We've got a shot at building an own-brand robot vacuum for a large Nordic retailer, and I'd like you to take it on. It vacuums and wet-mops, and it comes with a dock that empties its dust bin, so that the owner forgets about it for weeks. Plan on 30,000 sets a year. It sells in the middle of the market and the retailer reopens our price every year, so cost matters a lot. Don't add anything the customer won't notice.

The robot has to get under furniture with 110 mm of clearance and between chair legs 380 mm apart. It should clean along skirting boards, map the rooms and find its way in the dark. Door sills go up to 15 mm here. I want 1.5 hours on a charge at standard suction, with a fan rated at 2,000 Pa, and at least 0.2 litre of water. Keep the robot under 3.5 kg dry and the whole set under 7.5 kg, because it ships by parcel. With the robot parked, everything has to fit in a hallway corner 400 mm wide, 520 mm deep and 470 mm high.

The dock runs from a normal earthed European 230 V socket, can draw 950 W while it empties, and should store at least 2 litres of dust. Children and pets will be around it, so it must pass EN 60335-2-2. Owners must be able to empty, refill and wash things and get hair off the main brush without tools. You're free to choose how it's made and who supplies what.

## Design

## What the brief turns into

- Wet, the robot weighs about 3.3 kg, or 32 N. That load sits on the wheels, on the dock's slope and on sills.
- Water makes the tail heavy just when the mop needs level support.
- A blocked dock pulls about 0.2 bar. On a tower of 217 × 175 mm that is 0.02 N/mm² × 38,000 mm² = 760 N on the roof.
- At 30,000 sets a year, moulds pay for most shaped pieces. Motors, fan, blower, battery and ranging module are bought.

## Where everything goes

| Choice | Taken | Alternative and why it loses |
|---|---|---|
| Finding the way | Rotating laser on top, 99.5 mm high in all | Camera: 80 mm high, but blind in the dark |
| Place of the laser | 113 mm behind centre | Centre: it would stand over the bin, which lifts out upward |
| Emptying the bin | Two ports in its floor, 34 × 14 mm each | Back through the roller: the inlet flap opens only inward, and would shut |
| Dust bag | Above the blower | Behind it: 147 + 124 + 6 mm of walls makes a tower 277 mm deep, and 561 mm with the robot parked; 520 is allowed |
| Balance | Steel in the nose | A rear caster would take the mop's place |

The body is 340 mm across. From the front come caster, battery, roller, bin, then laser and tank. The main board lies over the battery. The tower begins 114 mm ahead of the parked axle, so it overhangs the robot's nose by 56 mm and saves that much depth.

## Keeping the nose down

The tank holds about 0.3 l to the brim, all of it behind the axle. Twelve steel plates of 55 g, about 127 mm ahead of the axle, give 0.66 kg × 127 mm = 84 kg·mm. The whole dry robot has an estimated 82 kg·mm forward, so without the plates it would balance on its wheels. With them the caster carries 82 × 9.81 / 128 = 6 N dry and about 3 N with tank and cloth full. On the dock the sprung contacts lift the nose too, and an estimated 1 N remains.

## Wheels that stay on the floor

Each wheel hangs on its gear case, which pivots 68 mm ahead of the axle and swings 22°, so the wheel drops 26 mm. The spring has a rate of 0.24 N/mm: 44 mm × 0.24 + 2 = 12.6 N. On a 42.5 mm lever against 68 mm it presses the wheel down with 8 N. The wheel carries about 11 N, so the arm rests on its upper stop and the robot rides at a fixed height.

Three spur stages give 42/12 × 46/12 × 46/12 = 51:1. The last pinion sees 0.95 N·m / 18.4 mm = 52 N at stall, or 52 / (5.4 × 0.8 × 0.3) = 40 MPa in acetal. At rated torque it is 7 MPa.

| Axis | Drive gives | It needs |
|---|---|---|
| Wheels, 90 rpm, 0.32 m/s | 0.16 N·m / 34 mm = 4.7 N each, 9.4 N together | Ramp of 13 in 126 mm: 3.3 N; carpet at 10 %: 3.2 N; 2.9 N left for the mop's drag, to be tested |
| Roller, 7.1:1, 1,200 rpm | 0.045 N·m, or 2.3 N at the blades | Carpet drag, to be tested |
| Side brush, 27:1, 170 rpm | 0.025 N·m, or 0.3 N at the tips | Bending of two tufts, to be tested |
| Laser head, belt 5:1, 330 rpm | 2 mN·m | Friction of bearing and slip ring, to be tested |

The wheel runs in a 688 bearing, the roller's driven end in a 6800 and the laser head in a 6804. All are chosen for their bores, and the loads are at most tens of newtons, knocks aside.

## Picking dirt up

Roller, housing and gearbox form one head that floats 5 mm on four posts, so a rug lifts the head and not the robot. A rubber lip seals its throat to the bin. The guard's mouth is 5 mm off the floor, which lets crumbs in. The side brush sweeps 11 mm beyond the body's right side, which reaches the skirting board.

Air passes flap, bin, pleated filter and duct to the fan, then leaves by the right grille. The bumper floats on four posts, moves 4 mm, and breaks one or both of its two light beams after about 2 mm.

## Getting dirt out

Dock air enters by the roller and carries the dust through the two ports. It runs along a floor duct to a 32 mm riser and into the side of the bag. Under the robot the duct is only 11 mm high, because the robot stands just 15 mm up. At 48 mm wide that is 530 mm², less than the riser's 804 mm², so dirt may lodge here. Its cover therefore unscrews.

Ribs 35 mm apart stiffen the dust cover's walls against the suction. Its 3 mm roof has only the handle tray and the grip's two cheeks to stiffen it. Its stress and sag under 760 N are still to be worked out, and the roof thickened if they are too great. The power supply and the dock's board sit in a closed pedestal of V0 plastic, and the blower's exhaust leaves through the tier above. Lifting the dust cover opens the blower relay's coil circuit. The deck's grille and the vent have 3.5 mm gaps, too narrow for a finger.

## Pieces, materials and processes

| Pieces | Material | Process | What it asks of the shape |
|---|---|---|---|
| Chassis, wheel housings, the wheels' gear cases and covers, rear panel, turret guard | PC-ABS | Injection moulding | 0.6° draft; 3.2° where mould halves pass each other |
| Top cover, bumper, lid, bin, roller housing, guard, ramp, dust cover | ABS | Injection moulding | Walls of 2 mm, and 3 mm on lid and dock; slides for grilles and windows |
| Pedestal, middle shell, deck; blower cradle | ABS V0; PP V0 | Injection moulding | Tall posts cored from below |
| Tank, windows, buttons | PC | Injection moulding | Tank top welded on |
| Gears, caster fork, latch | Acetal, PA6 | Injection moulding | Acetal pinions on nylon wheels in the first stages |
| Tyres | TPE | Moulded over the ABS hub | Twelve keys on the rim |
| Roller core, blades, riser | ABS, TPE, PVC | Extruded, sawn | One constant section |
| Flaps, lips, cups, cover seal | EPDM, silicone | Compression moulding, some die cut | |
| Gaskets, mop pad | Foam, felt | Die cut | Flat |
| Plates, contacts, turret disc | Steel, brass, bronze, aluminium | Stamped | |
| Caster stem | Steel | Cold headed | Rolled groove |

## Leads

Leads plug into the main board's edge and pass the bin on both sides. Each wheel motor's lead has a loop for the arm's swing. The battery's lead has slack so that its plug follows the pack out of the hatch. The leads to the buttons and the dock receiver have slack for lifting the top cover.

## Building and servicing it

Wheel modules, roller drive and laser are built on the bench. They go into the chassis from above, followed by the board, bumper, plates, bin and tank. The top cover closes it with eight screws from below. Battery, roller, guard, side brush and mop go in last, also from below.

Bin, tank, mop and bag come out by hand. The roller's guard snaps off and the caster pulls out.

## Against the brief

| Target | Verdict |
|---|---|
| Under 110 mm | Met: 99.5 mm |
| Between legs 380 mm apart | Met: 340 mm, 351 over the side brush |
| Corner of 400 × 520 × 470 mm | Met: 351 × 462 × 423 mm, with the cord turned aside under the tower |
| Skirting boards | Reached on the right side only; pick-up to be tested |
| Maps, works in the dark | Laser suits it; mapping to be tested |
| 15 mm sills | To be tested before release, bevelled and square. With the belly's sloping rim alone, a square edge would meet the caster within 2 mm of its axle's height. Two skids on the chassis beside the caster, 5 mm off the floor, therefore lift the nose by 9 mm at the caster: the edge meets its roller 15 − 9 = 6 mm up, half its axle's height. To push the caster over it then takes 6 N × 10.7 / 6.5 = 10 N with the tank empty, and 5 N with it full. The wheels give 9.4 N together at rated torque, and up to 0.95 N·m / 34 mm = 28 N each at stall, as far as the tyres grip. On a square edge the driven wheels need a grip of 28 mm / 19 mm = 1.5, more than smooth rubber gives, so their lugs must hook it, or be made deeper. Whether caster, guard and driven wheels climb it is for the test to show |
| 1.5 h | To be tested: 46 Wh / 1.5 h = 31 W for everything, and the fan alone takes 25 W at full suction. Roller, wheels and side brush add 9 W at their shafts at rated torque. Standard suction must be set so low that all loads stay under 31 W, or the battery must grow |
| 2,000 Pa | Met as the fan's rating; less at the floor, to be tested |
| Water 0.2 l, dust 2 l | Met: about 0.3 l and a 2.5 l bag |
| 3.5 kg and 7.5 kg | Estimated 3.0 and 6.3 kg; to be weighed |
| 230 V, 950 W | Not shown: with a supply of 85 % efficiency, the 900 W blower brings the dock to 900 + 30 / 0.85 = 935 W. A 950 W blower would suck somewhat harder, but exceed the limit by 35 W. To be measured, since the motor's tolerance can use up the 15 W left; the blower's maker must hold it to 915 W |
| EN 60335-2-2 | To be tested |
| No tools | Met for bin, tank, mop, bag and roller; the side brush has one screw |
| Cost | Not costed; over 60 moulded pieces make tooling the main risk, so tools and pieces must be quoted before release |

The other weak spots are the small caster load on the dock, the shallow floor duct and the 0.66 kg of steel that does nothing but balance. The contacts' force must be measured, and their leaves softened if the caster lifts; the duct must be tried with hair and grit, and widened if it clogs; the steel belongs in the costing.

design.py (build123d, millimetres) builds the pieces and their assembly, and ends with product, the parts list, where each made piece names the folder of its shop programs. Its other words: bodies: what moves as one, the first standing still; joins: how the copies of a body hold; joints: a tree, each at 0 in the pose drawn; stops: copies that meet at the end of a range; couples: gears, screws, belts and cables; followers: pushed along until they touch; springs: their two ends; cables: drawn only; order: each copy with the way it comes from, and how far; show: about six seconds of the product at work; beside: lies by the product; bends: pressed aside as the other moves; limbs: a latch, tab or flap that bends as part of its piece; yearly: how many are made in a year; spec: the ratings, loads, sizes and flows of such a product; drives: what moves each axis. Part 1 of 5:

FILE: design.py
"""Round lidar vacuum and mop, parked on its self-emptying dock."""
import math

from build123d import *


# Robot pieces are drawn with z = 0 on the plane that its wheels stand on, +y forward; dock pieces with z = 0 on the floor.
WALL = 2
DRAFT, SHUT_OFF = 0.6, 3.2  # on walls, and on edges along which the halves of a mould meet
BLEND, RIB_BLEND = WALL / 2, 0.6  # inside corners between walls, and at the roots of ribs
PARKED_Z = 15  # the dock's platform, on which the robot stands
SIDES = (1, -1)  # right, left

# Thread-forming screws: diameter, length, head diameter, head height, pilot, clearance hole, boss
SCREW = dict(d=2.9, length=9.5, head=5.5, high=2.4, pilot=2.3, clear=3.4, boss=6.4)
SMALL_SCREW = dict(d=2.2, length=6.5, head=4.2, high=1.8, pilot=1.75, clear=2.6, boss=4.8)
LONG_SCREW = dict(d=3.5, length=32, head=6.6, high=2.9, pilot=2.8, clear=4, boss=7.6)
MAGNET, LEAD_IN, WELD_RIDGE = (6, 3), 0.3, (0.8, 0.4)  # the ridge that melts in an ultrasonic weld: width and height

# Body
BODY_R = 170
SHELL_Z = 19.5  # lower edge of skirt, tank and bumper
DECK_R = 160
DECK_Z = 80
PLATE_Z, RIM_UNDER_Z = 74.5, 76.3  # underside of the top cover and of its rim
PLATE_TOP = PLATE_Z + WALL
PANEL_Z = DECK_Z - 3  # underside of lid and rear panel
SKIRT_END_Y = -11
BUMPER_END_Y = -5
BELLY_Z, BELLY_R = 10, 148
FLOOR_Z = BELLY_Z + 3
RIM_R, RIM_Z = 167, 19  # edge of the chassis
CHASSIS_END_Y = -128
COVER_POSTS = [(s * x, y) for x, y in ((56, 124), (84, 68), (86, -22), (54, -99)) for s in SIDES]
COVER_POST_Z, APRON_FOOT_Z, APRON_END_Y = 64, 66, 78
GRILLE_ANGLE, GRILLE_Z, GRILLE_ROWS, GRILLE_COLUMNS = -20.3, 35.2, 7, 6
GRILLE_RISE, GRILLE_PITCH, GRILLE_SLOT, GRILLE_STAGGER = 4.5, 11.9, (9.4, 2), 5
STYLE_LINE_Z = 31

# Lid, rear panel and buttons
SEAM_MID_Y, SEAM_WING_Y, SEAM_MID_X, SEAM_WING_X, SEAM_R, SEAM_GAP = -61, -82, 53, 70, 14, 0.5
HINGE_X, HINGE_Y, HINGE_Z, HINGE_W, HINGE_PIN, LID_OPEN = 86, -91, 73, 24, (3, 35), 100
LID_RESTS, LID_RELIEF_R, LID_MAGNET, LID_MAGNET_Z = [(s * 60, 135) for s in SIDES], 11.1, (40, 140), (70.6, 73.9)
PANEL_SCREWS = [(s * x, y) for x, y in ((66, -128), (62, -88), (110, -88)) for s in SIDES]
BUTTONS = [(114, 26), (135, 15.4)]  # y, diameter: start, home
BUTTON_BOARD = (-22, 22, 102, 144)
BUTTON_BOARD_Z, BUTTON_SCREWS, BUTTON_SOCKET = 64.9, [(-17.5, 106.5), (-17.5, 139.5), (17.5, 126)], (0, 110)
TACT_H, TACT_TRAVEL = 5, 0.25  # tactile switch 6 x 6 x 5
BUTTON_TAB_Z = (PLATE_Z - 1.6, PLATE_Z - 0.4)  # a button rests on its switch, clear of the top cover

# Bumper
BUMPER_LIP_R, BUMPER_TRAVEL, BUMPER_SWAY, STRIP_END_ANGLE = 164.5, 4, 2.5, 11
WINDOW_ANGLES, WINDOW_W, WINDOW_Z, WINDOW_FRAME = (9.6, 90, 170.4), 49, (33, 68), 2.5
BUMPER_BOSS_R, BUMPER_BOSS_ANGLES = 161.3, (19, 50, 70, 110, 130, 161)
GUIDE_POSTS, GUIDE_D, GUIDE_FLANGE = [(s * x, y) for x, y in ((155.5, 14), (26, 154)) for s in SIDES], 4.4, 10
GUIDE_SEAT = (11, 1.6)  # crossed ribs that carry the bumper wherever a post stands in its hole
BUMPER_SPRING_X, BUMPER_SPRING_Y, BUMPER_SPRING_Z = 11, 140.5, 38.8
PUSH_SPRING = dict(wire=0.4, outer=5.5, active_coils=11, free_length=28, fitted_length=22, ends="closed")
SWITCH_ANGLES, SWITCH_R, SWITCH_SIZE, SWITCH_HIGH, VANE_R = (55, 125), 138, (12, 6.4), 10.5, 148.7  # the beam lies 1.6 inside the fork, and is broken after 1.8 mm

# Turret and lidar
LIDAR = (0, -113)
TURRET_R, TURRET_Z, TURRET_WINDOW_Z, TURRET_COLLAR_R = 33.5, 99.5, (83, 90.5), 36
TURRET_POSTS, TURRET_POST_W, DISC_D, DISC_T = (-30, 90, 210), 5.6, 62, 0.5
TURRET_EAR_R, TURRET_EAR_Z = 42, 72
LIDAR_BASE_Z, LIDAR_POSTS = 60, [(36, -99), (-40, -100), (-10, -70)]
LIDAR_MOTOR, LIDAR_MOTOR_Z = (-38, -80), 65.5
BELT_Z, BELT_D, PULLEY_D, ROTOR_PULLEY_D, PULLEY_H = 70.5, 1.5, 9.6, 48, 4.4
LIDAR_BEARING, LIDAR_BEARING_Z = (20, 32, 7), 64  # 6804
RANGER_Z, RANGER_SCREWS, LENS_X, LENS_Z, HEAD_R, HEAD_Z = 82, [(-10, -8), (10, -8)], 11, 86.7, 29, (77, 95.5)
ENCODER_R, INDEX_ANGLE, SLIP_RING, SLIP_RING_Z = 23.3, 30, (12.5, 12, 5), 64

# Tank and mop
TANK_Y, TANK_Z = -109.3, 59
LATCH_W, LATCH_SILL_Z, LATCH_BAR_Z, LATCH_Y, LATCH_TRAVEL = 39, 31, (37, 47), -163.3, 4
LATCH_SPRING_Y, LATCH_SPRING_Z = LATCH_Y + 4, 27.5
RAIL_X, RAIL_END_Y, FILLER, FILLER_D, OUTLET_BORE = 45, -141, (70, -128), 14, 2.4
PUMP_X, PUMP_Z, PUMP_SCREWS, NOZZLE, HOSE_SPIGOT = -76, 25, [(-89, -76), (-63, -76)], (-14, -94), 3.6
MOP_Y, MOP_CORNER_R, MOP_Z, MOP_PAD_T, MOP_RIB_PITCH = -50, 25, 3, 4, 36
MOP_SEAT_Z = SHELL_Z - 3
MOP_PEGS, MOP_PEG_D, MOP_STUDS = [(s * x, y) for x, y in ((31, -161), (70, -138)) for s in SIDES], 8.6, [(s * 42, -157) for s in SIDES]
MOP_TAPES, MOP_TAPE, DRIP_XS = [(-85, -72), (85, -72), (0, -135)], (70, 20, 1), range(-125, 126, 50)

# Motors: can diameter and length, boss diameter and height, shaft diameter and length, screw pitch and thread
MOTOR_370 = dict(d=24.4, body=30.8, boss=6, boss_h=1.6, shaft=2, reach=8, pitch=17, thread=2.5)
MOTOR_385 = dict(d=27.7, body=37.8, boss=10, boss_h=2, shaft=2.3, reach=13, pitch=16, thread=2.5)
MOTOR_320 = dict(d=24.4, body=18, boss=6, boss_h=1.2, shaft=2, reach=8, pitch=17, thread=2)
MOTOR_300 = dict(d=24.4, body=12.3, boss=6, boss_h=1.2, shaft=2, reach=8, pitch=17, thread=2)
MOTOR_SEAT, SHAFT_FLAT = 0.5, 0.3  # the two larger motors stand on a pad, so that their screws don't bottom
MICROSWITCH = dict(length=12.8, high=6.5, thick=5.8, pitch=6.5, plunger=-1.5, free=7.2, pressed=5.75)  # trips at 6.4, ends at 5.1
GEAR_PIN, GEAR_BORE, SEAT_LAND = (2, 14), 2.15, 2.7
ARM_PIN_AT, DRIVE_PIN_AT, BRUSH_PIN_Z = 0.7, -0.9, 13.2  # where the gear pins stand
# On diameters. What is pressed into plastic also has a flat or a knurl, or is shut in; rubber grips 3 % under size.
PRESS, SHAFT_PRESS, PIN_PRESS, GLUE_GAP, RUBBER_FIT = 0.08, 0.04, 0.02, 0.1, 0.97


def polar(r, angle, centre=(0, 0)):
    return centre[0] + r * math.cos(math.radians(angle)), centre[1] + r * math.sin(math.radians(angle))


def bearing_to(a, b):
    return math.degrees(math.atan2(b[1] - a[1], b[0] - a[0]))


def on_edge(box, angle, along):
    """A place on the edge of a box that looks toward a compass angle."""
    return {0: (box[1], along), 90: (along, box[3]), 180: (box[0], along), 270: (along, box[2])}[angle]


def spacing(stage):
    """Centre distance of a gear stage (module, pinion teeth, wheel teeth, profile shift)."""
    return stage[0] * (stage[1] + stage[2]) / 2


def apex(a, to_a, b, to_b):
    """The point left of a to b at those distances from both."""
    span = math.dist(a, b)
    return polar(to_a, bearing_to(a, b) + math.degrees(math.acos((to_a ** 2 + span ** 2 - to_b ** 2) / (2 * to_a * span))), a)


# Wheel modules, with places as (y, z) and depths outward from the arm's inner face
TRACK, TYRE_D, TYRE_W, HUB_D, LUGS = 232, 68, 18, 60, 22
ARM_X, ARM_DEPTH, ARM_SWING = 126, 13, 22
AXLE, PIVOT, WHEEL_MOTOR, PIVOT_PIN = (0, TYRE_D / 2), (68, 28), (48, 39), (4, 35)
WHEEL_STAGES = [(0.5, 12, 42, 0.3), (0.6, 12, 46, 0.3), (0.8, 12, 46, 0.3)]
WHEEL_GEAR_2 = polar(spacing(WHEEL_STAGES[2]), -10, AXLE)
WHEEL_GEAR_1 = apex(WHEEL_GEAR_2, spacing(WHEEL_STAGES[1]), WHEEL_MOTOR, spacing(WHEEL_STAGES[0]))
ARM_LOBES = [(AXLE, 22), (WHEEL_GEAR_2, 17.3), (WHEEL_MOTOR, 13.5), (WHEEL_GEAR_1, 13.8)]
ARM_SCREWS = [(-23, AXLE[1]), (19.5, 50), (43, 25)]
WHEEL_BEARING, WHEEL_BEARING_AT, AXLE_FLATS = (8, 16, 5), -4.5, 6  # 688
HORN, HORN_W, SPRING_EYE_Y, HOOK_HOLE = (54, 70.5), 7, -31, 2.5
HORN_X = ARM_X + ARM_DEPTH + WALL / 2
WHEEL_SPRING = dict(wire=0.7, outer=7, active_coils=40, free_length=38.5, fitted_length=HORN[0] - SPRING_EYE_Y - HOOK_HOLE, initial_tension=2, ends="hooks")  # lengths inside the hooks
WELL = [(103, -39), (145.5, -39), (145.5, 64.6), (137, 64.6), (137, 75.4), (103, 75.4)]
WELL_R, WELL_Z, WELL_ROOF_Z, WELL_SCREWS, WELL_PEGS = 3.6, 22, 56.5, [(97, -26), (97, 69), (137, -45)], [(98, -33), (98, 64)]
TYRE_KEY = (1, 3, 12)  # height, width and number of the keys on the hub's rim
FINGER, FINGER_D, FINGER_X = (56, 68.5), 2.4, 130  # on the horn; it presses the drop switch when the wheel hangs free
FINGER_END_Y = polar(math.dist(PIVOT, FINGER), bearing_to(PIVOT, FINGER) + ARM_SWING, PIVOT)[0] - FINGER_D / 2
DROP_SWITCH = (FINGER_X - 0.2, FINGER_END_Y - MICROSWITCH["pressed"])

# Caster
CASTER, CASTER_TRAIL, CASTER_D, CASTER_W, CASTER_PIN = (0, 133.5), 5.5, 25, 16, (3, 22)
CASTER_ROOF_Z, CASTER_STEM_Z, CASTER_SEAT_Z, CASTER_SOCKET_Z, CASTER_SNAP_Z, STEM_D = 34, 27.8, 44, 51, 59, 4
SLEEVE_D, SLEEVE_LAND = 8, (6, 0.6)  # the fork swivels on a long sleeve, and bears on a narrow land at its top: diameter and height
SKID_X, SKID_Z = (20.6, 23.5), 5  # two skids beside the caster lift the nose before a sill's edge meets the roller

# Roller and its drive, with places as (y, z)
ROLLER, ROLLER_R, BRISTLE_R, CORE_X, CORE_LENGTH, CORE_BORE, CAP_T, DRIVE_SQUARE = (12, 20), 19.8, 20.5, -69, 144, 11, 3, 5
TUNNEL_R, TUNNEL_X = 21.5, (-75, 87)
FLOAT, FLOAT_POSTS, FLOAT_EAR_Z = 5, [(s * x, y) for x, y in ((94.5, -9), (72.8, 49.4)) for s in SIDES], (14, 17)  # the head rises on four posts
FLOAT_FLANGE = 8  # of the screws that stop the head, and of the seats it rests on
THROAT, THROAT_RISE = (-33, 33, -8, 3), 44  # the outlet's seat is the plane z = y + THROAT_RISE
ROLLER_STAGES, ROLLER_ANGLE = [(0.8, 12, 40, 0.3), (0.8, 14, 30, 0.3)], 45
ROLLER_GEAR = polar(spacing(ROLLER_STAGES[1]), 60, ROLLER)
ROLLER_MOTOR = polar(spacing(ROLLER_STAGES[0]), 60, ROLLER_GEAR)
DRIVE_X, DRIVE_DEPTH, ROLLER_BEARING = -77.3, 11.2, (10, 19, 5)  # 6800
DRIVE_LOBES = [(ROLLER, 15.6), (ROLLER_GEAR, 19.6), (ROLLER_MOTOR, 14.5), (ROLLER_GEAR, 19.6)]
ENCODER_RELIEF = (8.5, 0.6)  # radius and depth of the recess in which the left wheel's encoder swings past the cover
DRIVE_SCREWS, DRIVE_FEET, DRIVE_FOOT_Z = [(-1.5, 32), (16, 56), (30, 15.5)], [(-84, -10), (-84, 51)], 22
GUARD, GUARD_Z, GUARD_WINDOW, GUARD_MOUTH_Z, HOOK_X, HOOK_Z = (-76, 89, -15, 39), 2, (-70, 79, -1, 29), 5, 28, 20
BLOCK_X, BLOCK_SIZE, ROLLER_SHIFT = CORE_X + CORE_LENGTH + CAP_T + 0.3, 12, 4.6
STOP_Y, STOP_RIB, STOP_TAB, STOP_LEAD_IN = 7.2, 1.6, (4, 3), 1  # the guard's stops on both sides of the block: place, a rib's thickness, a tab's width and height
LIP_Y, LIP = -7.6, (150, 6, 1.2)

# Side brush
BRUSH, BRUSH_R, BRUSH_ARM_R, BRUSH_ANGLE, BRUSH_ARMS = (99, 95), 82, 24, -42, (0, 180)
BRUSH_STAGES = [(0.5, 9, 48, 0.4), (0.6, 10, 50, 0.4)]
BRUSH_GEAR = polar(spacing(BRUSH_STAGES[1]), 185, BRUSH)
BRUSH_MOTOR = polar(spacing(BRUSH_STAGES[0]), 185, BRUSH_GEAR)
BRUSH_LOBES = [(BRUSH, 18.6), (BRUSH_MOTOR, 14.5)]
BRUSH_CASE_Z, BRUSH_SCREWS, BRUSH_HEX, BUSH_Z = 25.5, [(68, 108.6), (60.5, 77.5), (115, 82.5)], 5, 14.8

# Bin and fan
BIN, BIN_Z, BIN_STEP_Y, BIN_OUTLET = (-72, 72, -58, 7), (17, 73), -19, (3, 57, 31, 51)
FILTER, FILTER_Z, SEAL_T, SEAL_GAP = (138, 47, 10), 23, 3, 2
BIN_WALL, BIN_SLOPE, BIN_MOUTH, BIN_SWITCH_Y, BIN_SWITCH_Z = 2, 53, (-33, 33, -13, -0.5), -42, 22  # its underside slopes as z = y + BIN_SLOPE
DETENT_W, DETENT_Z, DETENT_PLAY, DETENT_BITE = 22, 62.4, 2.6, 0.6  # the bin's detents catch under an edge that stands so far from it
PORT_X, PORT_Y, PORT, PORT_RIM_Z, DISH_Z = 38, -32, (34, 14), 11.9, (6, 9)  # emptying ports in the bin's floor
FLAP, FLAP_T, FLAP_ROOT_Y, FLAP_STUDS, FLAP_OPEN = (-18.5, 18.5, -44.2, -23.8), 2, -40, [(x, -42) for x in (-13, 0, 13)], 50
INLET_FLAP, INLET_FLAP_T, INLET_FLAP_ROOT = (-36, 36, -11, 15.5), 0.8, 10.5
BIN_LID_Z, BIN_SEAL_T, BIN_CATCH_Y, BIN_CATCH_Z, BIN_COLLAR_Z = BIN_Z[1] + 1.3, 2, -25, 65.5, 58
FAN, FAN_D, FAN_Z, FAN_POSTS, FAN_POST_Z = (103, -74.5), 62, 33, [(68, -97), (82, -44), (139, -76)], 40
DUCT, DUCT_SCREWS = (-1.5, 61.5, -84, -59.4), [(24, -89), (54, -89)]
DUCT_FOOT_Z, DUCT_LOW_Z, DUCT_TOP_Z = FLOOR_Z + SEAL_GAP, FAN_Z - SEAL_GAP, 57

# Battery, boards and sensors
BATTERY_BAY, BATTERY_ROOF_Z, BATTERY = (-40.2, 40.2, 43.8, 111.8), 35, (79, 66.6, 20)
BATTERY_SCREWS, BATTERY_LEAD, BATTERY_PLUG_Z = [(s * 46.7, y) for y in (56, 103) for s in SIDES], (-20, 56), 37.5
HATCH_SEAT_Z = FLOOR_Z - 1.6
BOARD_T, MAIN_BOARD, MAIN_BOARD_Z = 1.6, (-70, 70, 48, 117), 52
MAIN_BOARD_SCREWS = [(s * x, y) for x, y in ((64, 53.5), (30, 106)) for s in SIDES]
SOCKETS = {  # compass angle of the main board's edge, and the socket's place along it
    "side brush": (0, 63.5), "right wheel": (0, 77), "wall sensor": (0, 92), "right sensors": (0, 108),
    "left wheel": (180, 77), "rear units": (180, 93.5), "left sensors": (180, 108),
    "roller": (270, -26), "battery": (270, 6), "lidar": (270, 28), "fan": (270, 48),
    "charging pads": (90, -40), "dock receiver": (90, 16), "buttons": (90, 41)}
PAD, PAD_SIZE, PAD_T, PAD_Z, PAD_FOOT_Z, PAD_SCREW_X = (32, 126), 15, 0.5, 9.5, 20, 45.5
CLIFFS, CLIFF_SIZE, CLIFF_Z = [(s * x, y) for x, y in ((47, 142), (125, 87)) for s in SIDES], (14, 7), 15.5
IR_SENSORS, IR_SENSOR_Z = [(149, 9.6), (150, 90)], 66  # radius, angle: wall sensor, dock receiver
SPEAKER, SPEAKER_D = (-113, -68), 28
MAIN_SWITCH, MAIN_SWITCH_Z, ROCKER = (-85, 94), 15.6, (19, 12.7)  # sunk into the belly
WEIGHT_R, WEIGHT_Z, WEIGHT_T, WEIGHT_PLATES, WEIGHT_SCREWS = 153.5, 29, 4, 6, [(33, 140.5), (70, 127)]  # they keep the caster down when tank and cloth are full

# Dock
DOCK_WALL, GATE_SINK = 3, 0.6
RAMP_HALF, RAMP_FRONT_Y, RAMP_CREST_Y, RAMP_RIB_PITCH, RAMP_FOOT_Z = 148, -146, -20, 9, 0.8
APRON_Y, APRON_Z, PLINTH_Z, KERB_Z = 154, 34, 23, 21
RAMP_RIB_Y = -92  # where the ribs of the underside begin
DOCK_PORT_Y, PORT_SEAL_Z = PORT_Y - 1, (PARKED_Z - 0.4, PARKED_Z + DISH_Z[0] + 0.6)
TYRE_GUIDE, TYRE_GUIDE_Z = [(142, -47), (TRACK / 2 + TYRE_W / 2 + 1.7, -8), (TRACK / 2 + TYRE_W / 2 + 1.7, 23)], 20  # they steer the robot to within the lands of its ports
FLOOR_DUCT = [(-57, -42), (-19, -42), (-19, -16), (19, -16), (19, -42), (57, -42), (57, -4), (35, 22), (-25, 22), (-45, 46), (-45, 254), (-93, 254), (-93, 24), (-57, -18)]
DUCT_COVER_Z, FLOOR_DUCT_Z, DUCT_CUP_Z = (0.3, 2.1), (3.4, 13.2), 4.5  # the duct is as high as the robot's throat is wide
DUCT_COVER_SCREWS = [(-100, 60), (-100, 150), (-100, 240), (-38, 70), (-38, 145), (-38, 246), (9, -23), (64, -22), (8, 29), (-64, -34)]
FEET = [(s * 125, -85) for s in SIDES] + [(s * 125, 50) for s in SIDES] + [(s * 80, 272) for s in SIDES]
CONTACT_W, CONTACT_T, CONTACT_Z, CONTACT_SCREW_Y, CONTACT_RISE, CONTACT_FALL = 8, 0.3, 6.7, 96, 40, 30
DOCK_LEADS, LEAD_NOTCH_Y, LEAD_Z = (-36, 228), 104, 7  # the way of the contacts' leads
TOWER, TOWER_R, SEAM_Z, TOWER_Z = (-108.5, 108.5, 114, 289), 27, 291, 423
BAND_H, BAND_T = 4.5, 0.3  # the band under the seam
CHIN_Z, SHELL_FLOOR_Z, SLOPE_END_Y = 161, 119, 207
PEDESTAL, PEDESTAL_TOP, PEDESTAL_R, PEDESTAL_FRONT_R = (-106.5, 106.5, 187, 271), 130, 10, 3
PANE, PANE_Z, PANE_T, PANE_GATE = 206, (42, 122), 1.2, 30
OVAL, OVAL_SIZE, OVAL_T = (238, 48.5), (44, 17), 1
PEDESTAL_POSTS = [(s * 93, y) for y in (200, 258) for s in SIDES]
PEDESTAL_SCREWS = [(11, 196), (79, 228), (-40, 260)]
SUPPLY, SUPPLY_PITCH, SUPPLY_Z = (11, 225), (69.9, 44.5), 35
DOCK_BOARD, DOCK_BOARD_Z = (-46, 68, 194, 252), 72
DOCK_BOARD_SCREWS = [(x, y) for x in (-40, 62) for y in (200, 246)]
DOCK_SOCKETS = {"cord": (58, 232), "supply mains": (41, 232), "blower": (30, 232), "cover switch": (12, 246), "lamp": (-16, 246),
                "supply": (-39, 214), "contacts": (-39, 232)}  # upright sockets
VENT_Z, VENT_SCREW_X, EXHAUST_FILTER, FILTER_DEPTH = 157, 55, (96, 64, 10), 1.5  # in the middle shell's rear wall, so that no exhaust reaches the mains parts
FLOOR_GROMMETS, FLOOR_GROMMET_D = [(44, 236), (-18, 236)], 14  # mains lead, signal leads
CORD, CORD_PANEL = (78, 45), 2  # the wall is thinned to what the bushing takes
LIGHT_Z, LIGHT = 242, (10.4, 2.4)
RISER, RISER_D, RISER_BORE = (-70, 232), 35, 32
BLOWER, BLOWER_D, BLOWER_Z, CRADLE_Z, CRADLE_R = (14, 206), 112, (172, 284), 162, 62
CRADLE_POSTS = [polar(45, a, BLOWER) for a in (90, 188, 352)]
DECK_SCREWS = [polar(CRADLE_R + 2.4, a, BLOWER) for a in (45, 115, 225, 315)]
DOCK_DECK_Z = SEAM_Z - DOCK_WALL
COVER_SWITCH_X, SPIGOT_Z, DECK_EDGE, COVER_SEAL_Z = 72, 298, 1.9, 293.4
HANDLE_W, HANDLE_SLOT, HANDLE_BAR, HANDLE_DEPTH = 106, 33.5, 33, 29
BAG, BAG_Z, BAG_NOTCH = (-97, 97, 130, 277), (302, 416), (-44, 210)
SPOUT_Z, SPOUT_D, SPOUT_REACH, DECK_SPOUT_Z = 369, 33, 38, (299, 313)  # the bag is filled from its top
COVER_RIB_PITCH, COVER_RIB_Z, LUG_PITCH = 35, 328, 20
TOWER_MID_Y = (TOWER[2] + TOWER[3]) / 2


# ---------------------------------------------------------------- sketches and features

def rect(x0, x1, y0, y1, r=0):
    with BuildSketch() as s:
        with Locations(((x0 + x1) / 2, (y0 + y1) / 2)):
            RectangleRounded(abs(x1 - x0), abs(y1 - y0), r) if r else Rectangle(abs(x1 - x0), abs(y1 - y0))
    return s.sketch


def oblong(at, length, width, angle=0, r=0):
    with BuildSketch() as s:
        with Locations(at):
            RectangleRounded(length, width, r, angle) if r else Rectangle(length, width, angle)
    return s.sketch


def slot(at, length, width, angle=0):
    with BuildSketch() as s:
        with Locations(at):
            SlotOverall(length, width, angle)
    return s.sketch


def discs(places, d):
    with BuildSketch() as s:
        with Locations(*places):
            Circle(d / 2)
    return s.sketch


def disc(d, at=(0, 0)):
    return discs([at], d)


def poly(*corners):
    """A closed outline; a third number rounds that corner."""
    points = [c[:2] for c in corners]
    turn = sum(a[0] * b[1] - b[0] * a[1] for a, b in zip(points, points[1:] + points[:1]))
    with BuildSketch() as s:
        Polygon(*points[::1 if turn > 0 else -1], align=None)
        for x, y, r in (c for c in corners if len(c) > 2):
            fillet(s.vertices().sort_by_distance((x, y, 0))[0], r)
    return s.sketch


def belt_line(lobes, grow=0):
    """Arcs and tangents round circles (centre, radius) that are listed anticlockwise."""
    pairs = list(zip(lobes, lobes[1:] + lobes[:1]))
    normals = [bearing_to(a, b) - math.degrees(math.acos((ra - rb) / math.dist(a, b))) for (a, ra), (b, rb) in pairs]
    with BuildLine() as line:
        for ((a, ra), (b, rb)), come, go in zip(pairs, normals[-1:] + normals, normals):
            CenterArc(a, ra + grow, come, (go - come) % 360)
            Line(polar(ra + grow, go, a), polar(rb + grow, go, b))
    return line.wire()


def hull(lobes, grow=0):
    return Sketch([Face(belt_line(lobes, grow))])


def inset(outline, by):
    with BuildSketch() as s:
        add(outline)
        offset(amount=-by, kind=Kind.INTERSECTION)
    return s.sketch


def grown(box, by):
    return box[0] - by, box[1] + by, box[2] - by, box[3] + by


def teeth(stage, wheel):
    """Involute outline of a stage's pinion or wheel, 20 degrees, with a tooth on +x and 0.16 module of backlash."""
    m, z, shift = stage[0], stage[2 if wheel else 1], -stage[3] if wheel else stage[3]
    pressure, involute = math.radians(20), lambda a: math.tan(a) - a
    base, root, tip = m * z / 2 * math.cos(pressure), m * (z / 2 + shift - 1.25), m * (z / 2 + shift + (1 if wheel else 0.85))
    half = lambda r: math.degrees((math.pi / 2 + 2 * shift * math.tan(pressure) - 0.08) / z + involute(pressure) - involute(math.acos(min(base / r, 1))))
    start = max(base, root)
    radii, edges = (start, start + 0.45 * (tip - start), tip), []
    for a in (360 * k / z for k in range(z)):
        for way in (-1, 1):
            edges.append(Edge.make_three_point_arc(*[polar(r, a + way * half(r)) for r in radii]))
            if root < base:
                edges.append(Edge.make_line(polar(root, a + way * half(base)), polar(base, a + way * half(base))))
        edges.append(Edge.make_line(polar(tip, a - half(tip)), polar(tip, a + half(tip))))
        edges.append(Edge.make_line(polar(root, a + half(start)), polar(root, a + 360 / z - half(start))))
    return Sketch([Face(Wire(edges))])


def drafted(outline, root, tip, draft=DRAFT, plane=Plane.XY):
    """Solids that have the outline at the level root and narrow toward the level tip."""
    solids = []
    for face in (f for sketch in (outline if isinstance(outline, list) else [outline]) for f in sketch.faces()):
        prism = extrude(face if face.normal_at().Z > 0 else -face, abs(tip - root), taper=draft, mode=Mode.PRIVATE).solid()
        solids.append((prism if tip > root else prism.mirror(Plane.XY)).moved(plane.offset(root).location))
    return solids


def one(solids):
    return solids[0] if len(solids) == 1 else solids[0].fuse(*solids[1:])


def pad(outline, root, tip, draft=DRAFT, plane=Plane.XY):
    add(drafted(outline, root, tip, draft, plane))


def pocket(outline, mouth, floor, draft=DRAFT, plane=Plane.XY):
    add(drafted(outline, mouth, floor, draft, plane), mode=Mode.SUBTRACT)


def plate(outline, z0, z1, plane=Plane.XY):
    pad(outline, z0, z1, 0, plane)


def pierce(outline, z0, z1, plane=Plane.XY):
    pocket(outline, z0, z1, 0, plane)


def fence(outer, inner, root, tip):
    """A free-standing wall between two outlines, drafted on both faces."""
    add(one(drafted(outer, root, tip)).cut(*drafted(inner, tip, root)))


def across(profile, x0, x1):
    """A (y, z) profile drawn out along x."""
    return one(drafted(profile, x0, x1, 0, Plane.YZ))


def turned(profile, at=(0, 0), start=0, arc=360):
    """An (r, z) profile revolved about an upright axis."""
    return revolve(Plane.XZ.location * profile, Axis.Z, arc, mode=Mode.PRIVATE).moved(Location((*at, 0), start))


def facing(angle, at=(0, 0, 0), lean=0):
    """An upright plane that looks toward a compass angle, with y up; lean tips its top outward."""
    a, b = math.radians(angle), math.radians(lean)
    return Plane(at, x_dir=(-math.sin(a), math.cos(a), 0), z_dir=(math.cos(a) * math.cos(b), math.sin(a) * math.cos(b), -math.sin(b)))


def slope(height, draft=DRAFT):
    return height * math.tan(math.radians(draft))


def sharp_edges(shape, way):
    sides = {}
    for face in shape.faces():
        for edge in face.edges():
            sides.setdefault(edge, []).append((face.normal_at(edge @ 0.5), edge % 0.5))
    return ShapeList(edge for edge, pair in sides.items() if len(pair) == 2 and way * pair[0][0].cross(pair[1][0]).dot(pair[0][1]) > 0.5)


def inside_corners(shape):
    return sharp_edges(shape, -1)


def outside_corners(shape):
    return sharp_edges(shape, 1)


def roots(part, low, high):
    """The inside corners between two levels, but for the floors of pilot holes."""
    return inside_corners(part).filter_by_position(Axis.Z, low - 0.1, high + 0.1).filter_by(lambda edge: not edge.is_closed or edge.length > math.pi * SCREW["d"])


def blended(outline, mouth, floor, r=BLEND):
    """A drafted body whose edges at the level floor are rounded: a pocket's room, or the wall round it."""
    body = one(drafted(outline, mouth, floor))
    return body.fillet(r, body.edges().group_by(Axis.Z)[-1 if floor > mouth else 0])


def rooted(bodies, ground, r=BLEND):
    """The ground with the walls or posts that rise from it, and a fillet round their roots."""
    joined = ground.fuse(*bodies)
    return joined.fillet(r, inside_corners(joined))


def bosses(places, root, tip, screw=SCREW, depth=None):
    """Screw bosses, cored to within 1.4 of the far side of the wall that they stand on."""
    way = math.copysign(1, tip - root)
    pad(discs(places, screw["boss"] + 2 * slope(abs(tip - root))), root - way * 0.5, tip)
    pilots(places, tip, tip - way * (depth or min(abs(tip - root) + 0.6, 14)), screw)


def posts(places, under, top, bore=5.6):
    pad(discs(places, bore + 3.4 + 2 * slope(top - under)), under + 1, top - 9)
    pad(discs(places, SCREW["boss"] + 0.2), top - 9, top)


def post_cores(places, under, top, bore=5.6):
    return drafted(discs(places, bore + 2 * slope(top - under)), under - 1, top - 11)


def post_holes(places, under, top, bore=5.6):
    """A tall post is cored from under the floor, and takes its screw from above."""
    add(post_cores(places, under, top, bore), mode=Mode.SUBTRACT)
    pilots(places, top, top - 9.6)


def holes(places, z0, z1, screw=SCREW):
    pierce(discs(places, screw["clear"]), z0, z1)


def lead_ins(places, d, mouth, way, size=LEAD_IN):
    """Chamfers at the mouths of bores; way points into them."""
    pocket(discs(places, d + 2 * size), mouth, mouth + way * (size + 0.05), 45)


def weld_ridge(line, root, way):
    """An energy director along a closed outline, as it is before it melts."""
    wide, high = WELD_RIDGE
    add(one(drafted(inset(line, -wide / 2), root, root + way * high, 35)).cut(*drafted(inset(line, -0.12), root + way * high, root, 35)))


def bearing_seat(d, at, shoulder, mouth):
    """A bearing's seat: straight next to the shoulder, and opening from there to its mouth."""
    knee = shoulder + math.copysign(SEAT_LAND, mouth - shoulder)
    pierce(disc(d, at), shoulder, knee)
    pocket(disc(d + 0.04 + 0.05 * abs(mouth - knee), at), mouth, knee, 1.4)
    lead_ins([at], d + 0.1, mouth, math.copysign(1, shoulder - mouth))


def journal(d, at, shoulder, tip):
    """A bearing's spigot: straight next to the shoulder, and tapering from there to its tip."""
    knee = shoulder + math.copysign(SEAT_LAND, tip - shoulder)
    plate(disc(d, at), shoulder, knee)
    pad(disc(d - 0.04, at), knee, tip, 1.4)


def pilots(places, mouth, floor, screw=SCREW):
    """Deep pilot holes, drafted; they have their size half way along the screw's thread."""
    pocket(discs(places, screw["pilot"] + slope(screw["length"])), mouth, floor)


def mirrored(shape):
    """A right-hand feature and its left-hand twin."""
    return [shape, shape.mirror(Plane.YZ)]


def motor_screws(motor, at, toward):
    """The two screws in a motor's face, square to the line to the gear that it drives."""
    return [polar(motor["pitch"] / 2, bearing_to(at, toward) + a, at) for a in (90, -90)]


def motor_holes(motor, at, toward, z0, z1):
    pierce([disc(motor["boss"] + 0.1, at), discs(motor_screws(motor, at, toward), motor["thread"] + 0.3)], z0, z1)


def d_cut(d):
    """Section of a motor's shaft, with its flat toward +x."""
    return disc(d) & rect(-d, d / 2 - SHAFT_FLAT, -d, d)


def switch_pegs(at, angle):
    return discs([polar(MICROSWITCH["pitch"] / 2, angle + a, at) for a in (0, 180)], 2 - GLUE_GAP)


# ---------------------------------------------------------------- the robot's shell

def skin_r(z):
    """Outer radius of skirt and bumper at a height."""
    return BODY_R - slope(z - SHELL_Z)


def rim_profile(foot, lip_r):
    """Section of the side wall from its foot up and round to the rim's inner edge."""
    shoulder = DECK_Z - 2
    return [(skin_r(foot) - WALL, foot), (skin_r(foot), foot), (skin_r(shoulder), shoulder, 1.5), (lip_r, DECK_Z - 0.3)]


def grille():
    """The slots and the styling line of the right side, as the slide forms them."""
    length, high = GRILLE_SLOT
    slots = []
    for row in range(GRILLE_ROWS):
        for column in range(GRILLE_COLUMNS):
            middle = (column - (GRILLE_COLUMNS - 1) / 2) * GRILLE_PITCH + GRILLE_STAGGER * (0.5 - row % 2)
            rear, front = (polar(BODY_R, GRILLE_ANGLE + math.degrees(math.asin((middle + s * length / 2) / BODY_R)))[1] for s in (-1, 1))
            slots.append(slot(((rear + front) / 2, GRILLE_Z + row * GRILLE_RISE), front - rear, high))
    r = skin_r(STYLE_LINE_Z)
    line = turned(poly((r - 0.35, STYLE_LINE_Z + 1), (r + 1, STYLE_LINE_Z), (r + 1, STYLE_LINE_Z + 2)), start=GRILLE_ANGLE, arc=18)
    return drafted(slots, 130, BODY_R + 1, 0, Plane.YZ) + line.solids()


def button_opening():
    return disc(BUTTONS[0][1] + 0.6, (0, BUTTONS[0][0])) + disc(BUTTONS[1][1] + 0.6, (0, BUTTONS[1][0])) + rect(-4.5, 4.5, BUTTONS[0][0], BUTTONS[1][0])


TURRET_EARS = [polar(TURRET_EAR_R, a, LIDAR) for a in TURRET_POSTS]
PANEL_BOSS_Z, PANEL_PLAY = PANEL_Z - 5.5, 0.5  # the wide panel and the cover shrink differently


def ahead_of_skirt():
    return across(poly((SKIRT_END_Y + 0.3, 0), (200, 0), (200, 90), (SKIRT_END_Y - 0.6, 90)), -200, 200)


def tank_bay():
    return one(drafted(rect(-150, 150, -200, TANK_Y + 0.8), SHELL_Z - 1, TANK_Z + 0.4))


def apron_span():
    """All that lies between the apron's sloping ends."""
    return across(poly((APRON_END_Y, PLATE_TOP), (APRON_END_Y + 2, APRON_FOOT_Z), (200, APRON_FOOT_Z), (200, PLATE_TOP)), -200, 200)


def hinge_openings():
    return drafted([rect(s * HINGE_X - HINGE_W / 2 - 0.7, s * HINGE_X + HINGE_W / 2 + 0.7, HINGE_Y - 4.4, HINGE_Y + 16.8) for s in SIDES], HINGE_Z - 4, PLATE_TOP + 1, SHUT_OFF)


def make_top_cover():
    with BuildPart() as cover:
        add(turned(poly(*rim_profile(SHELL_Z, 163.2), (163, PLATE_TOP, RIB_BLEND), (0, PLATE_TOP), (0, PLATE_Z), (164.6, PLATE_Z), (165.4, RIM_UNDER_Z + 0.6),
                        (skin_r(RIM_UNDER_Z) - WALL, RIM_UNDER_Z, BLEND))))
        add(ahead_of_skirt().cut(*drafted(disc(2 * DECK_R - 1), 0, 90, 0)), mode=Mode.SUBTRACT)  # the bumper takes the front half
        add(turned(poly((DECK_R - 2.2, APRON_FOOT_Z), (DECK_R - 0.38, APRON_FOOT_Z), (DECK_R - 0.5, PLATE_TOP), (DECK_R - 2.4, PLATE_TOP)), arc=180) & apron_span())  # apron behind the bumper
        add(tank_bay(), mode=Mode.SUBTRACT)
        add([s for cut in grille() for s in mirrored(cut)], mode=Mode.SUBTRACT)  # the left grille serves the speaker
        pad([rect(x - 0.8, x + 0.8, -168.4, LATCH_Y - WALL - 0.1) for x in (-6, 0, 6)], RIM_UNDER_Z + 0.8, TANK_Z + 0.4)  # catch for the tank latch
        pad(rect(*grown(BIN, 3.7), 8.3), PLATE_Z, BIN_COLLAR_Z)  # the bin's well, with gaps for its catches
        pocket(rect(*grown(BIN, 1.6), 6.2) + oblong((0, BIN_CATCH_Y), 2 * BIN[1] + 9.6, 25.4), BIN_COLLAR_Z - 1, PLATE_TOP + 1)
        for edge, way in zip(BIN[2:], (-1, 1)):  # keepers of the bin's detents
            beside = lambda half, reach: rect(-half, half, edge + way, edge + way * reach)
            pad(rect(-DETENT_W / 2 - 3, DETENT_W / 2 + 3, edge + way * 2, edge + way * (DETENT_PLAY + 2.1)), PLATE_Z + 0.5, DETENT_Z)
            pocket(beside(DETENT_W / 2 + 1.1, 6), BIN_COLLAR_Z - 1, DETENT_Z)
            pocket(beside(DETENT_W / 2 + 1, DETENT_PLAY), DETENT_Z, PLATE_TOP + 1, 0.5)
        low, high = LID_MAGNET_Z  # cup of the magnet that holds the lid shut
        pad(disc(MAGNET[0] + 6.8, LID_MAGNET), PLATE_Z + 0.5, high - 2)
        pad(disc(MAGNET[0] + 3.2, LID_MAGNET), high - 2, low - 1.6)
        pierce(disc(MAGNET[0] + 3.6, LID_MAGNET), low + MAGNET[1], PLATE_TOP)
        pierce(disc(MAGNET[0] + GLUE_GAP, LID_MAGNET), low, high)
        pierce([disc(2 * TURRET_COLLAR_R + 0.8, LIDAR), button_opening()], PLATE_Z - 1, DECK_Z)
        pad([rect(s * 24, s * 25.4, 12, 152) for s in SIDES] + [rect(-120, 120, 90, 91.4)], PLATE_Z + 0.5, PLATE_Z - 3)  # ribs
        bosses(COVER_POSTS, PLATE_Z, COVER_POST_Z)
        bosses(BUTTON_SCREWS, PLATE_Z, BUTTON_BOARD_Z + BOARD_T, SMALL_SCREW)
        bosses([polar(r, a) for r, a in IR_SENSORS], PLATE_Z, IR_SENSOR_Z, SMALL_SCREW)
        for places, seat, floor, play in ((TURRET_EARS, TURRET_EAR_Z + 1.6, TURRET_EAR_Z, 0), (PANEL_SCREWS, PANEL_BOSS_Z, PANEL_BOSS_Z - 1.5, PANEL_PLAY)):  # screw cups
            pad(discs(places, 8.6 + play), PLATE_Z + 0.5, floor)
            pocket(discs(places, 5.4 + play), PLATE_TOP + 1, seat)
            pierce(discs(places, SMALL_SCREW["clear"] + play), floor - 1, seat + 1)
        for x in (s * HINGE_X for s in SIDES):  # cradles of the lid's pins
            pad(oblong((x, HINGE_Y), HINGE_PIN[1] + 4, HINGE_PIN[0] + 3.8), PLATE_Z + 0.5, HINGE_Z - 3.4)
            pierce(oblong((x, HINGE_Y), HINGE_PIN[1] + 1, HINGE_PIN[0] + 0.15), PLATE_TOP + 1, HINGE_Z - HINGE_PIN[0] / 2 - 0.04)
        add(hinge_openings(), mode=Mode.SUBTRACT)
        plate(discs(LID_RESTS, 5), PLATE_TOP, PANEL_Z)
    return cover.part


def seam(shift):
    """All that lies ahead of the seam between lid and rear panel."""
    right = [(SEAM_MID_X + shift / 2, SEAM_MID_Y - shift, SEAM_R), (SEAM_WING_X - shift / 2, SEAM_WING_Y - shift, SEAM_R), (BODY_R, SEAM_WING_Y - shift), (BODY_R, BODY_R)]
    return poly(*right, *[(-c[0], *c[1:]) for c in right[::-1]])


def deck_disc():
    return turned(poly((0, PANEL_Z), (DECK_R, PANEL_Z), (DECK_R, DECK_Z, 1), (0, DECK_Z)))


def lid_relief():
    """Lets the right wing's edge swing clear of the rear panel; it widens outward, as the slide draws."""
    start = HINGE_X - HINGE_W / 2
    under = poly((start, PANEL_Z), (DECK_R, PANEL_Z), (DECK_R, PANEL_Z + slope(DECK_R - start)))
    return [*drafted(disc(2 * LID_RELIEF_R + 2 * slope(DECK_R - start), (HINGE_Y, HINGE_Z)), DECK_R, start, DRAFT, Plane.YZ), *drafted(under, -HINGE_Y, -HINGE_Y - 17, 0, Plane.XZ)]


def make_lid():
    neck_r, hinge, stop = (11.4, 15.4), (HINGE_Y, HINGE_Z), (SEAM_WING_Y - SEAM_GAP, PANEL_Z)  # open, the arm bears under the rear panel's edge
    half = (neck_r[1] - neck_r[0]) / 2
    arm_angle = bearing_to(hinge, stop) - math.degrees(math.asin(half / math.dist(hinge, stop))) - LID_OPEN
    bend = (disc(2 * neck_r[1], hinge) - disc(2 * neck_r[0], hinge)) & poly(hinge, polar(20, arm_angle, hinge), polar(30, -20, hinge), (HINGE_Y + 20, PANEL_Z + 0.5), (HINGE_Y + 7, PANEL_Z + 0.5))
    neck = bend + hull([(hinge, half), (polar(sum(neck_r) / 2, arm_angle, hinge), half - 0.02)]) + disc(HINGE_PIN[0] + 3.4, hinge) - disc(HINGE_PIN[0] - PIN_PRESS, hinge)
    with BuildPart() as lid:
        add(deck_disc())
        add(drafted(seam(0), DECK_Z, PANEL_Z, 22), mode=Mode.INTERSECT)
        add(across(disc(2 * LID_RELIEF_R, hinge), HINGE_W / 2 - HINGE_X, HINGE_X - HINGE_W / 2), mode=Mode.SUBTRACT)
        for relief in lid_relief():
            add(mirrored(relief), mode=Mode.SUBTRACT)
        pierce(button_opening(), PANEL_Z, DECK_Z)
        for x in (s * HINGE_X for s in SIDES):  # goosenecks
            add(across(neck, x - HINGE_W / 2, x + HINGE_W / 2))
        pad(disc(MAGNET[0] + 2.6, LID_MAGNET), PANEL_Z, LID_MAGNET_Z[1])
        pierce(disc(MAGNET[0] + GLUE_GAP, LID_MAGNET), LID_MAGNET_Z[1], LID_MAGNET_Z[1] + MAGNET[1])
    return lid.part


def make_rear_panel():
    with BuildPart() as panel:
        add(deck_disc())
        pocket(seam(SEAM_GAP + 0.25), DECK_Z, PANEL_Z, math.degrees(math.atan(0.25 / (DECK_Z - PANEL_Z))))
        pierce(disc(2 * TURRET_COLLAR_R + 0.5, LIDAR), 70, 90)
        bosses(PANEL_SCREWS, PANEL_Z, PANEL_BOSS_Z, SMALL_SCREW)
        keepers = [oblong((s * HINGE_X + k * (HINGE_W / 2 + 3.1), HINGE_Y), 3.6, 1.6) for s in SIDES for k in SIDES]  # hold the lid's pins down
        plate(keepers, PANEL_Z, HINGE_Z + HINGE_PIN[0] / 2 + 0.08)
        plate([slot(polar(DECK_R - 6, a), 24, 1.4, a + 90) for a in (-58, -122)], PLATE_TOP, PANEL_Z)
    return panel.part


def button(d):
    top = BUTTON_BOARD_Z + BOARD_T + TACT_H
    with BuildPart() as cap:
        add(turned(poly((0, top), (1.5, top), (1.6, DECK_Z - 1.6, RIB_BLEND), (d / 2 - 1.5, DECK_Z - 1.6, RIB_BLEND), (d / 2 - 1.4, BUTTON_TAB_Z[0]), (d / 2, BUTTON_TAB_Z[0]),
                        (d / 2 - 0.08, DECK_Z, 0.6), (0, DECK_Z))))
        plate([rect(s * (d / 2 - 1.2), s * (d / 2 + 1.8), -2.5, 2.5) for s in SIDES], *BUTTON_TAB_Z)  # tabs under the top cover
    return cap.part


def make_start_button():
    return button(BUTTONS[0][1])


def make_home_button():
    return button(BUTTONS[1][1])


def turret_taper(z):
    """Radius of the cone that runs from the turret's collar up the posts to its cap."""
    return TURRET_R + slope(TURRET_WINDOW_Z[1] - z, SHUT_OFF)


def make_turret_guard():
    sill, head = TURRET_WINDOW_Z
    inner, foot, flare = TURRET_R - 2.1, TURRET_EAR_Z, 3.5
    half, ears = TURRET_POST_W / 2, [polar(TURRET_EAR_R, a) for a in TURRET_POSTS]
    upper = rect(-half - flare, half + flare, head - flare, head + 0.5) - discs([(s * (half + flare), head - flare) for s in SIDES], 2 * flare)
    upper += poly((-half + 0.1, DECK_Z), (half - 0.1, DECK_Z), (half, head - flare), (-half, head - flare))
    lower = rect(-half - flare, half + flare, DECK_Z, sill + flare - 0.8) - discs([(s * (half + flare - 0.1), sill + flare - 0.7) for s in SIDES], 2 * flare)
    post_ring = turned(poly((inner + 0.12, DECK_Z), (turret_taper(DECK_Z), DECK_Z), (TURRET_R, head), (TURRET_R - 0.5, head + 1), (inner, head + 1), (inner, head)))
    flare_ring = turned(poly((turret_taper(DECK_Z), DECK_Z), (TURRET_R + 2, DECK_Z), (TURRET_R + 1.4, sill + flare), (turret_taper(sill + flare), sill + flare)))
    with BuildPart() as guard:
        add(turned(poly((inner, head), (TURRET_R, head), (TURRET_R - 0.1, TURRET_Z - 2), (DISC_D / 2 + 0.6, TURRET_Z), (DISC_D / 2 + 0.1, TURRET_Z),
                        (DISC_D / 2 + 0.1, TURRET_Z - DISC_T), (0, TURRET_Z - DISC_T), (0, TURRET_Z - 2.3), (inner - 0.1, TURRET_Z - 2.3, 1))))
        add(turned(poly((turret_taper(DECK_Z) + 0.1, foot), (TURRET_COLLAR_R + 0.1, foot), (TURRET_COLLAR_R, DECK_Z + 0.5), (TURRET_R + 1.5, sill - 0.5),
                        (turret_taper(sill - 0.5), sill - 0.5), (turret_taper(DECK_Z), DECK_Z))))
        for angle in TURRET_POSTS:
            add(one(drafted(upper, 25, 40, 0, facing(angle))) & post_ring)
            add(one(drafted(lower, 25, 40, 0, facing(angle))) & flare_ring)
            pad(hull([(polar(TURRET_R - 2, angle), 7.5), (polar(TURRET_EAR_R, angle), 4)]) - disc(2 * TURRET_R + 1.6), foot, foot - 3)  # ears
        pad(discs(ears, SMALL_SCREW["boss"] + 0.1), foot - 3, foot - 5.4)
        pierce(discs(ears, SMALL_SCREW["pilot"]), foot - 6, foot)
    return guard.part


def make_turret_disc():
    with BuildPart() as cap:
        plate(disc(DISC_D), 0, DISC_T)
    return cap.part


def window_opening(grow=0):
    return rect(-WINDOW_W / 2 - grow, WINDOW_W / 2 + grow, WINDOW_Z[0] - grow, WINDOW_Z[1] + grow, max(2 + grow, 1))


def window_planes():
    """Each window opens along the nearest axis, as its slide draws."""
    return [facing(90 * round(angle / 90), (*polar(BODY_R - 3, angle), 0)) for angle in WINDOW_ANGLES]


def wall_band(z0, z1, outside, inside):
    """Section of a band that follows the side wall, between two depths under its outer face."""
    return poly((skin_r(z0) - inside, z0), (skin_r(z0) - outside, z0), (skin_r(z1) - outside, z1), (skin_r(z1) - inside, z1))


BUMPER_BOSSES = [polar(BUMPER_BOSS_R, a) for a in BUMPER_BOSS_ANGLES]
BUMPER_LIP_Z, BUMPER_BOSS_Z = DECK_Z - 2.3, STYLE_LINE_Z + 8

FLANGE_TOP_Z, FLANGE_TOP_T = 59, 0.9  # of the T ribs
FLANGE_R = BUMPER_LIP_R - slope(BUMPER_LIP_Z + 0.3 - FLANGE_TOP_Z, SHUT_OFF)
RIB_FOOT_R = FLANGE_R - FLANGE_TOP_T - slope(FLANGE_TOP_Z - BUMPER_BOSS_Z, SHUT_OFF)
RIB_EDGE = [(BUMPER_LIP_R, BUMPER_LIP_Z + 0.3), (FLANGE_R, FLANGE_TOP_Z), (FLANGE_R - FLANGE_TOP_T, FLANGE_TOP_Z), (RIB_FOOT_R, BUMPER_BOSS_Z)]


def behind_bumper():
    return across(poly((-60, 0), (BUMPER_END_Y - 0.3, 0), (BUMPER_END_Y + 0.6, 90), (-60, 90)), -200, 200)


def strip_room():
    return one(drafted(rect(-200, 200, polar(BODY_R, STRIP_END_ANGLE)[1], 200), SHELL_Z - 1, STYLE_LINE_Z))


def make_bumper():
    lip_z, boss_top = BUMPER_LIP_Z, BUMPER_BOSS_Z
    side = lambda half: poly((-half, STYLE_LINE_Z), (half, STYLE_LINE_Z), (half + 0.45, lip_z + 0.5), (-half - 0.45, lip_z + 0.5))
    rib_ring = turned(poly((RIB_FOOT_R, STYLE_LINE_Z), (168.4, STYLE_LINE_Z), (168, lip_z - 1), (166, lip_z + 0.3), *RIB_EDGE))
    flange_ring = turned(poly((RIB_FOOT_R, STYLE_LINE_Z), (FLANGE_R - slope(FLANGE_TOP_Z - STYLE_LINE_Z), STYLE_LINE_Z), *RIB_EDGE[1:]))
    with BuildPart() as bumper:
        add(turned(poly(*rim_profile(SHELL_Z, BUMPER_LIP_R), (BUMPER_LIP_R, lip_z), (skin_r(lip_z) - WALL, lip_z - 1.2)), start=-10, arc=200))
        add([behind_bumper(), strip_room()], mode=Mode.SUBTRACT)
        for plane in window_planes():
            pierce(window_opening(0.15), -10, 10, plane)
        for half, ring in ((0.6, rib_ring), (2.6, flange_ring)):  # each boss hangs on a T rib
            add([one(drafted(side(half), 155, 175, 0, facing(a))) & ring for a in BUMPER_BOSS_ANGLES])
        pad(discs(BUMPER_BOSSES, SMALL_SCREW["boss"] + 0.3) & disc(2 * FLANGE_R - 1), boss_top, STYLE_LINE_Z)
        pilots(BUMPER_BOSSES, STYLE_LINE_Z, boss_top - 1.4, SMALL_SCREW)
    return bumper.part


def make_bumper_window():
    with BuildPart() as pane:
        add(one(drafted(window_opening(), 160, 175, 0, facing(0))) & turned(wall_band(20, 75, 0, WALL + 0.5), start=-20, arc=40))
        add(one(drafted(window_opening(1.6), 160, 175, 0, facing(0))) & turned(wall_band(20, 75, WALL, WALL + 1.2), start=-20, arc=40))  # glue flange
        add(one(drafted(window_opening(-WINDOW_FRAME), 160, 175, 0, facing(0))) & turned(wall_band(20, 75, -1, 0.4), start=-20, arc=40), mode=Mode.SUBTRACT)  # the pane lies deeper than its frame
    return pane.part


def guide_hole(x, y):
    """The bumper floats: it goes straight back, or aslant when it is hit on a flank, and the springs centre it again in the point of the kite."""
    corners = [(x, y + 0.2), (x + BUMPER_SWAY, y + BUMPER_SWAY), (x, y + BUMPER_TRAVEL - 0.2), (x - BUMPER_SWAY, y + BUMPER_SWAY)]
    return hull([(at, GUIDE_D / 2 + 0.2) for at in corners])


def make_bumper_strip():
    flange_z, flange_r, end_y = SHELL_Z + WALL, 161.5, polar(BODY_R, STRIP_END_ANGLE)[1] + 0.4
    seat_y = BUMPER_SPRING_Y + PUSH_SPRING["fitted_length"]
    with BuildPart() as strip:
        add(turned(poly((flange_r, SHELL_Z), (BODY_R, SHELL_Z), (skin_r(STYLE_LINE_Z), STYLE_LINE_Z - 0.4), (skin_r(STYLE_LINE_Z) - 0.4, STYLE_LINE_Z),
                        (BODY_R - WALL, STYLE_LINE_Z), (BODY_R - WALL - 0.15, flange_z), (flange_r, flange_z)), arc=180))
        pocket(rect(-200, 200, -50, end_y + 0.15), STYLE_LINE_Z + 1, SHELL_Z - 1)
        ear = rect(148.5, BODY_R, 0, 56) & disc(2 * BODY_R - 2 * WALL - 0.6)  # guide ears
        plate(mirrored(ear) + [hull([((x, y + 2.2), 7), ((x, y + 4.5), 7.1)]) for x, y in GUIDE_POSTS[2:]], SHELL_Z, flange_z)
        for start, arc, outer in ((0.5, 11, BODY_R - WALL - 0.4), (11.5, 8, BODY_R - 1)):  # and their stiffening ribs
            add(mirrored(turned(poly((165.8, SHELL_Z + 1), (outer, SHELL_Z + 1), (outer - 0.1, flange_z + 6), (165.9, flange_z + 6)), start=start, arc=arc)))
        pierce([guide_hole(*at) for at in GUIDE_POSTS], SHELL_Z, flange_z)
        pad(discs(BUMPER_BOSSES, 7.6), SHELL_Z, STYLE_LINE_Z)  # screw wells
        pocket(discs(BUMPER_BOSSES, 5.2), SHELL_Z, STYLE_LINE_Z - 1.6)
        holes(BUMPER_BOSSES, SHELL_Z, STYLE_LINE_Z, SMALL_SCREW)
        vanes = [oblong(polar((VANE_R + flange_r + 1) / 2, a), flange_r + 1 - VANE_R, 12, a) for a in SWITCH_ANGLES]  # a hit on one side breaks only that side's beam
        plate(vanes, SHELL_Z, flange_z)
        for x in (s * BUMPER_SPRING_X for s in SIDES):  # spring seats
            top = BUMPER_SPRING_Z + 3
            add(across(poly((seat_y + 0.2, SHELL_Z), (seat_y + 2.9, SHELL_Z), (seat_y + 2, top), (seat_y, top), (seat_y, top - 6)), x - 4.5, x + 4.5)
                & one(drafted(rect(x - 4, x + 4, 150, 180), SHELL_Z, top)))
            plate(disc(4.2, (x, BUMPER_SPRING_Z)), -seat_y - 0.5, -seat_y + 2.8, Plane.XZ)
    return strip.part


# ---------------------------------------------------------------- tank and mop

def tank_outline(by=0):
    return disc(2 * (skin_r(TANK_Z) + 0.1 - by)) & rect(-200, 200, -200, TANK_Y - by)


def rounded(outline, r):
    with BuildSketch() as s:
        add(outline)
        fillet([v for v in s.vertices() if abs(v.X) > 1 and v.Y > -BODY_R + 20], r)
    return s.sketch


TANK_SPRUE = (0, -134)


def latch_opening(reach=2):
    return one(drafted(rect(-LATCH_W / 2, LATCH_W / 2, -BODY_R - reach, LATCH_Y - 1), TANK_Z + 1, LATCH_SILL_Z))


LATCH_WELL_Y = LATCH_Y + 10


def latch_well():
    return rect(-LATCH_W / 2 - 4, LATCH_W / 2 + 4, -200, LATCH_WELL_Y)


def water_room():
    with BuildSketch() as s:
        add(tank_outline(2.2) - inset(latch_well(), -1.8))
        fillet(s.vertices(), 1.6)
    return s.sketch


def make_tank():
    floor, ledge, well_y = SHELL_Z + WALL, TANK_Z - WALL - WELD_RIDGE[1], LATCH_WELL_Y
    with BuildPart() as tank:
        pad(rounded(tank_outline(), 3), TANK_Z, SHELL_Z)
        pierce(rounded(tank_outline(1.1), 1.9), TANK_Z, ledge)
        pocket(tank_outline(2.2) & latch_well(), ledge, floor)
        pad([rect(s * 12, s * 14, LATCH_Y + 0.1, well_y + 0.5) for s in SIDES], floor - 0.5, ledge - 4)  # latch guides
        fillet(roots(tank.part, floor, ledge - 5).filter_by(lambda edge: edge.length > 3), RIB_BLEND)  # the guides stay square where the latch runs
        add(blended(water_room(), ledge, floor), mode=Mode.SUBTRACT)
        add(latch_opening(), mode=Mode.SUBTRACT)
        pad(disc(4, (0, LATCH_SPRING_Y)), floor - 0.5, LATCH_SPRING_Z + 14)  # peg and seat of the latch's spring
        pad([oblong((0, LATCH_SPRING_Y), 6.4, 1.3, a) for a in (0, 90)], floor - 0.5, LATCH_SPRING_Z)
        pad(disc(3.6, TANK_SPRUE), SHELL_Z + 0.5, MOP_SEAT_Z)
        pad([rect(s * (RAIL_X + 1.2), s * (RAIL_X + 3), RAIL_END_Y, TANK_Y - 2) for s in SIDES], SHELL_Z + 0.5, SHELL_Z - 2.8)  # keels
        pad(discs(MOP_PEGS, MOP_PEG_D), SHELL_Z + 0.5, MOP_SEAT_Z)
        pierce(discs(MOP_PEGS, MAGNET[0] + GLUE_GAP), MOP_SEAT_Z, MOP_SEAT_Z + MAGNET[1])  # magnets hold the mop plate, which pulls off by hand
        plate(disc(5, (PUMP_X, PUMP_Z)), -TANK_Y + 1, -TANK_Y - 7, Plane.XZ)  # outlet with its lead-in
        pad(disc(5, (PUMP_X, PUMP_Z)), -TANK_Y - 7, -TANK_Y - 8, 30, Plane.XZ)
        pierce(disc(OUTLET_BORE, (PUMP_X, PUMP_Z)), -TANK_Y + 4, -TANK_Y - 9, Plane.XZ)
    return tank.part


def make_tank_top():
    with BuildPart() as top:
        plate(rounded(tank_outline(1.2), 1.8) - rect(-LATCH_W / 2, LATCH_W / 2, -200, LATCH_Y + 0.3) - rect(-8.4, 8.4, -200, LATCH_Y + 2.6), TANK_Z - WALL, TANK_Z)
        pad(disc(FILLER_D + 11, FILLER), TANK_Z - 1, TANK_Z - 4.4)  # filler neck
        pierce(disc(FILLER_D + 7.6, FILLER), TANK_Z, TANK_Z - 1.8)
        pierce(disc(FILLER_D, FILLER), TANK_Z, TANK_Z - 5)
        weld_ridge(inset(water_room(), -0.5), TANK_Z - WALL, -1)
    return top.part


def make_filler_plug():
    r = FILLER_D / 2
    with BuildPart() as plug:
        add(turned(poly((0.7, 0), (r - 1.6, 0), (r - 1.6, -5), (r - 0.4, -5), (r + 0.3, -3.5), (r + 0.3, 0), (r + 3, 0), (r + 3, 1.6), (0.7, 1.6))))  # vented
    return plug.part
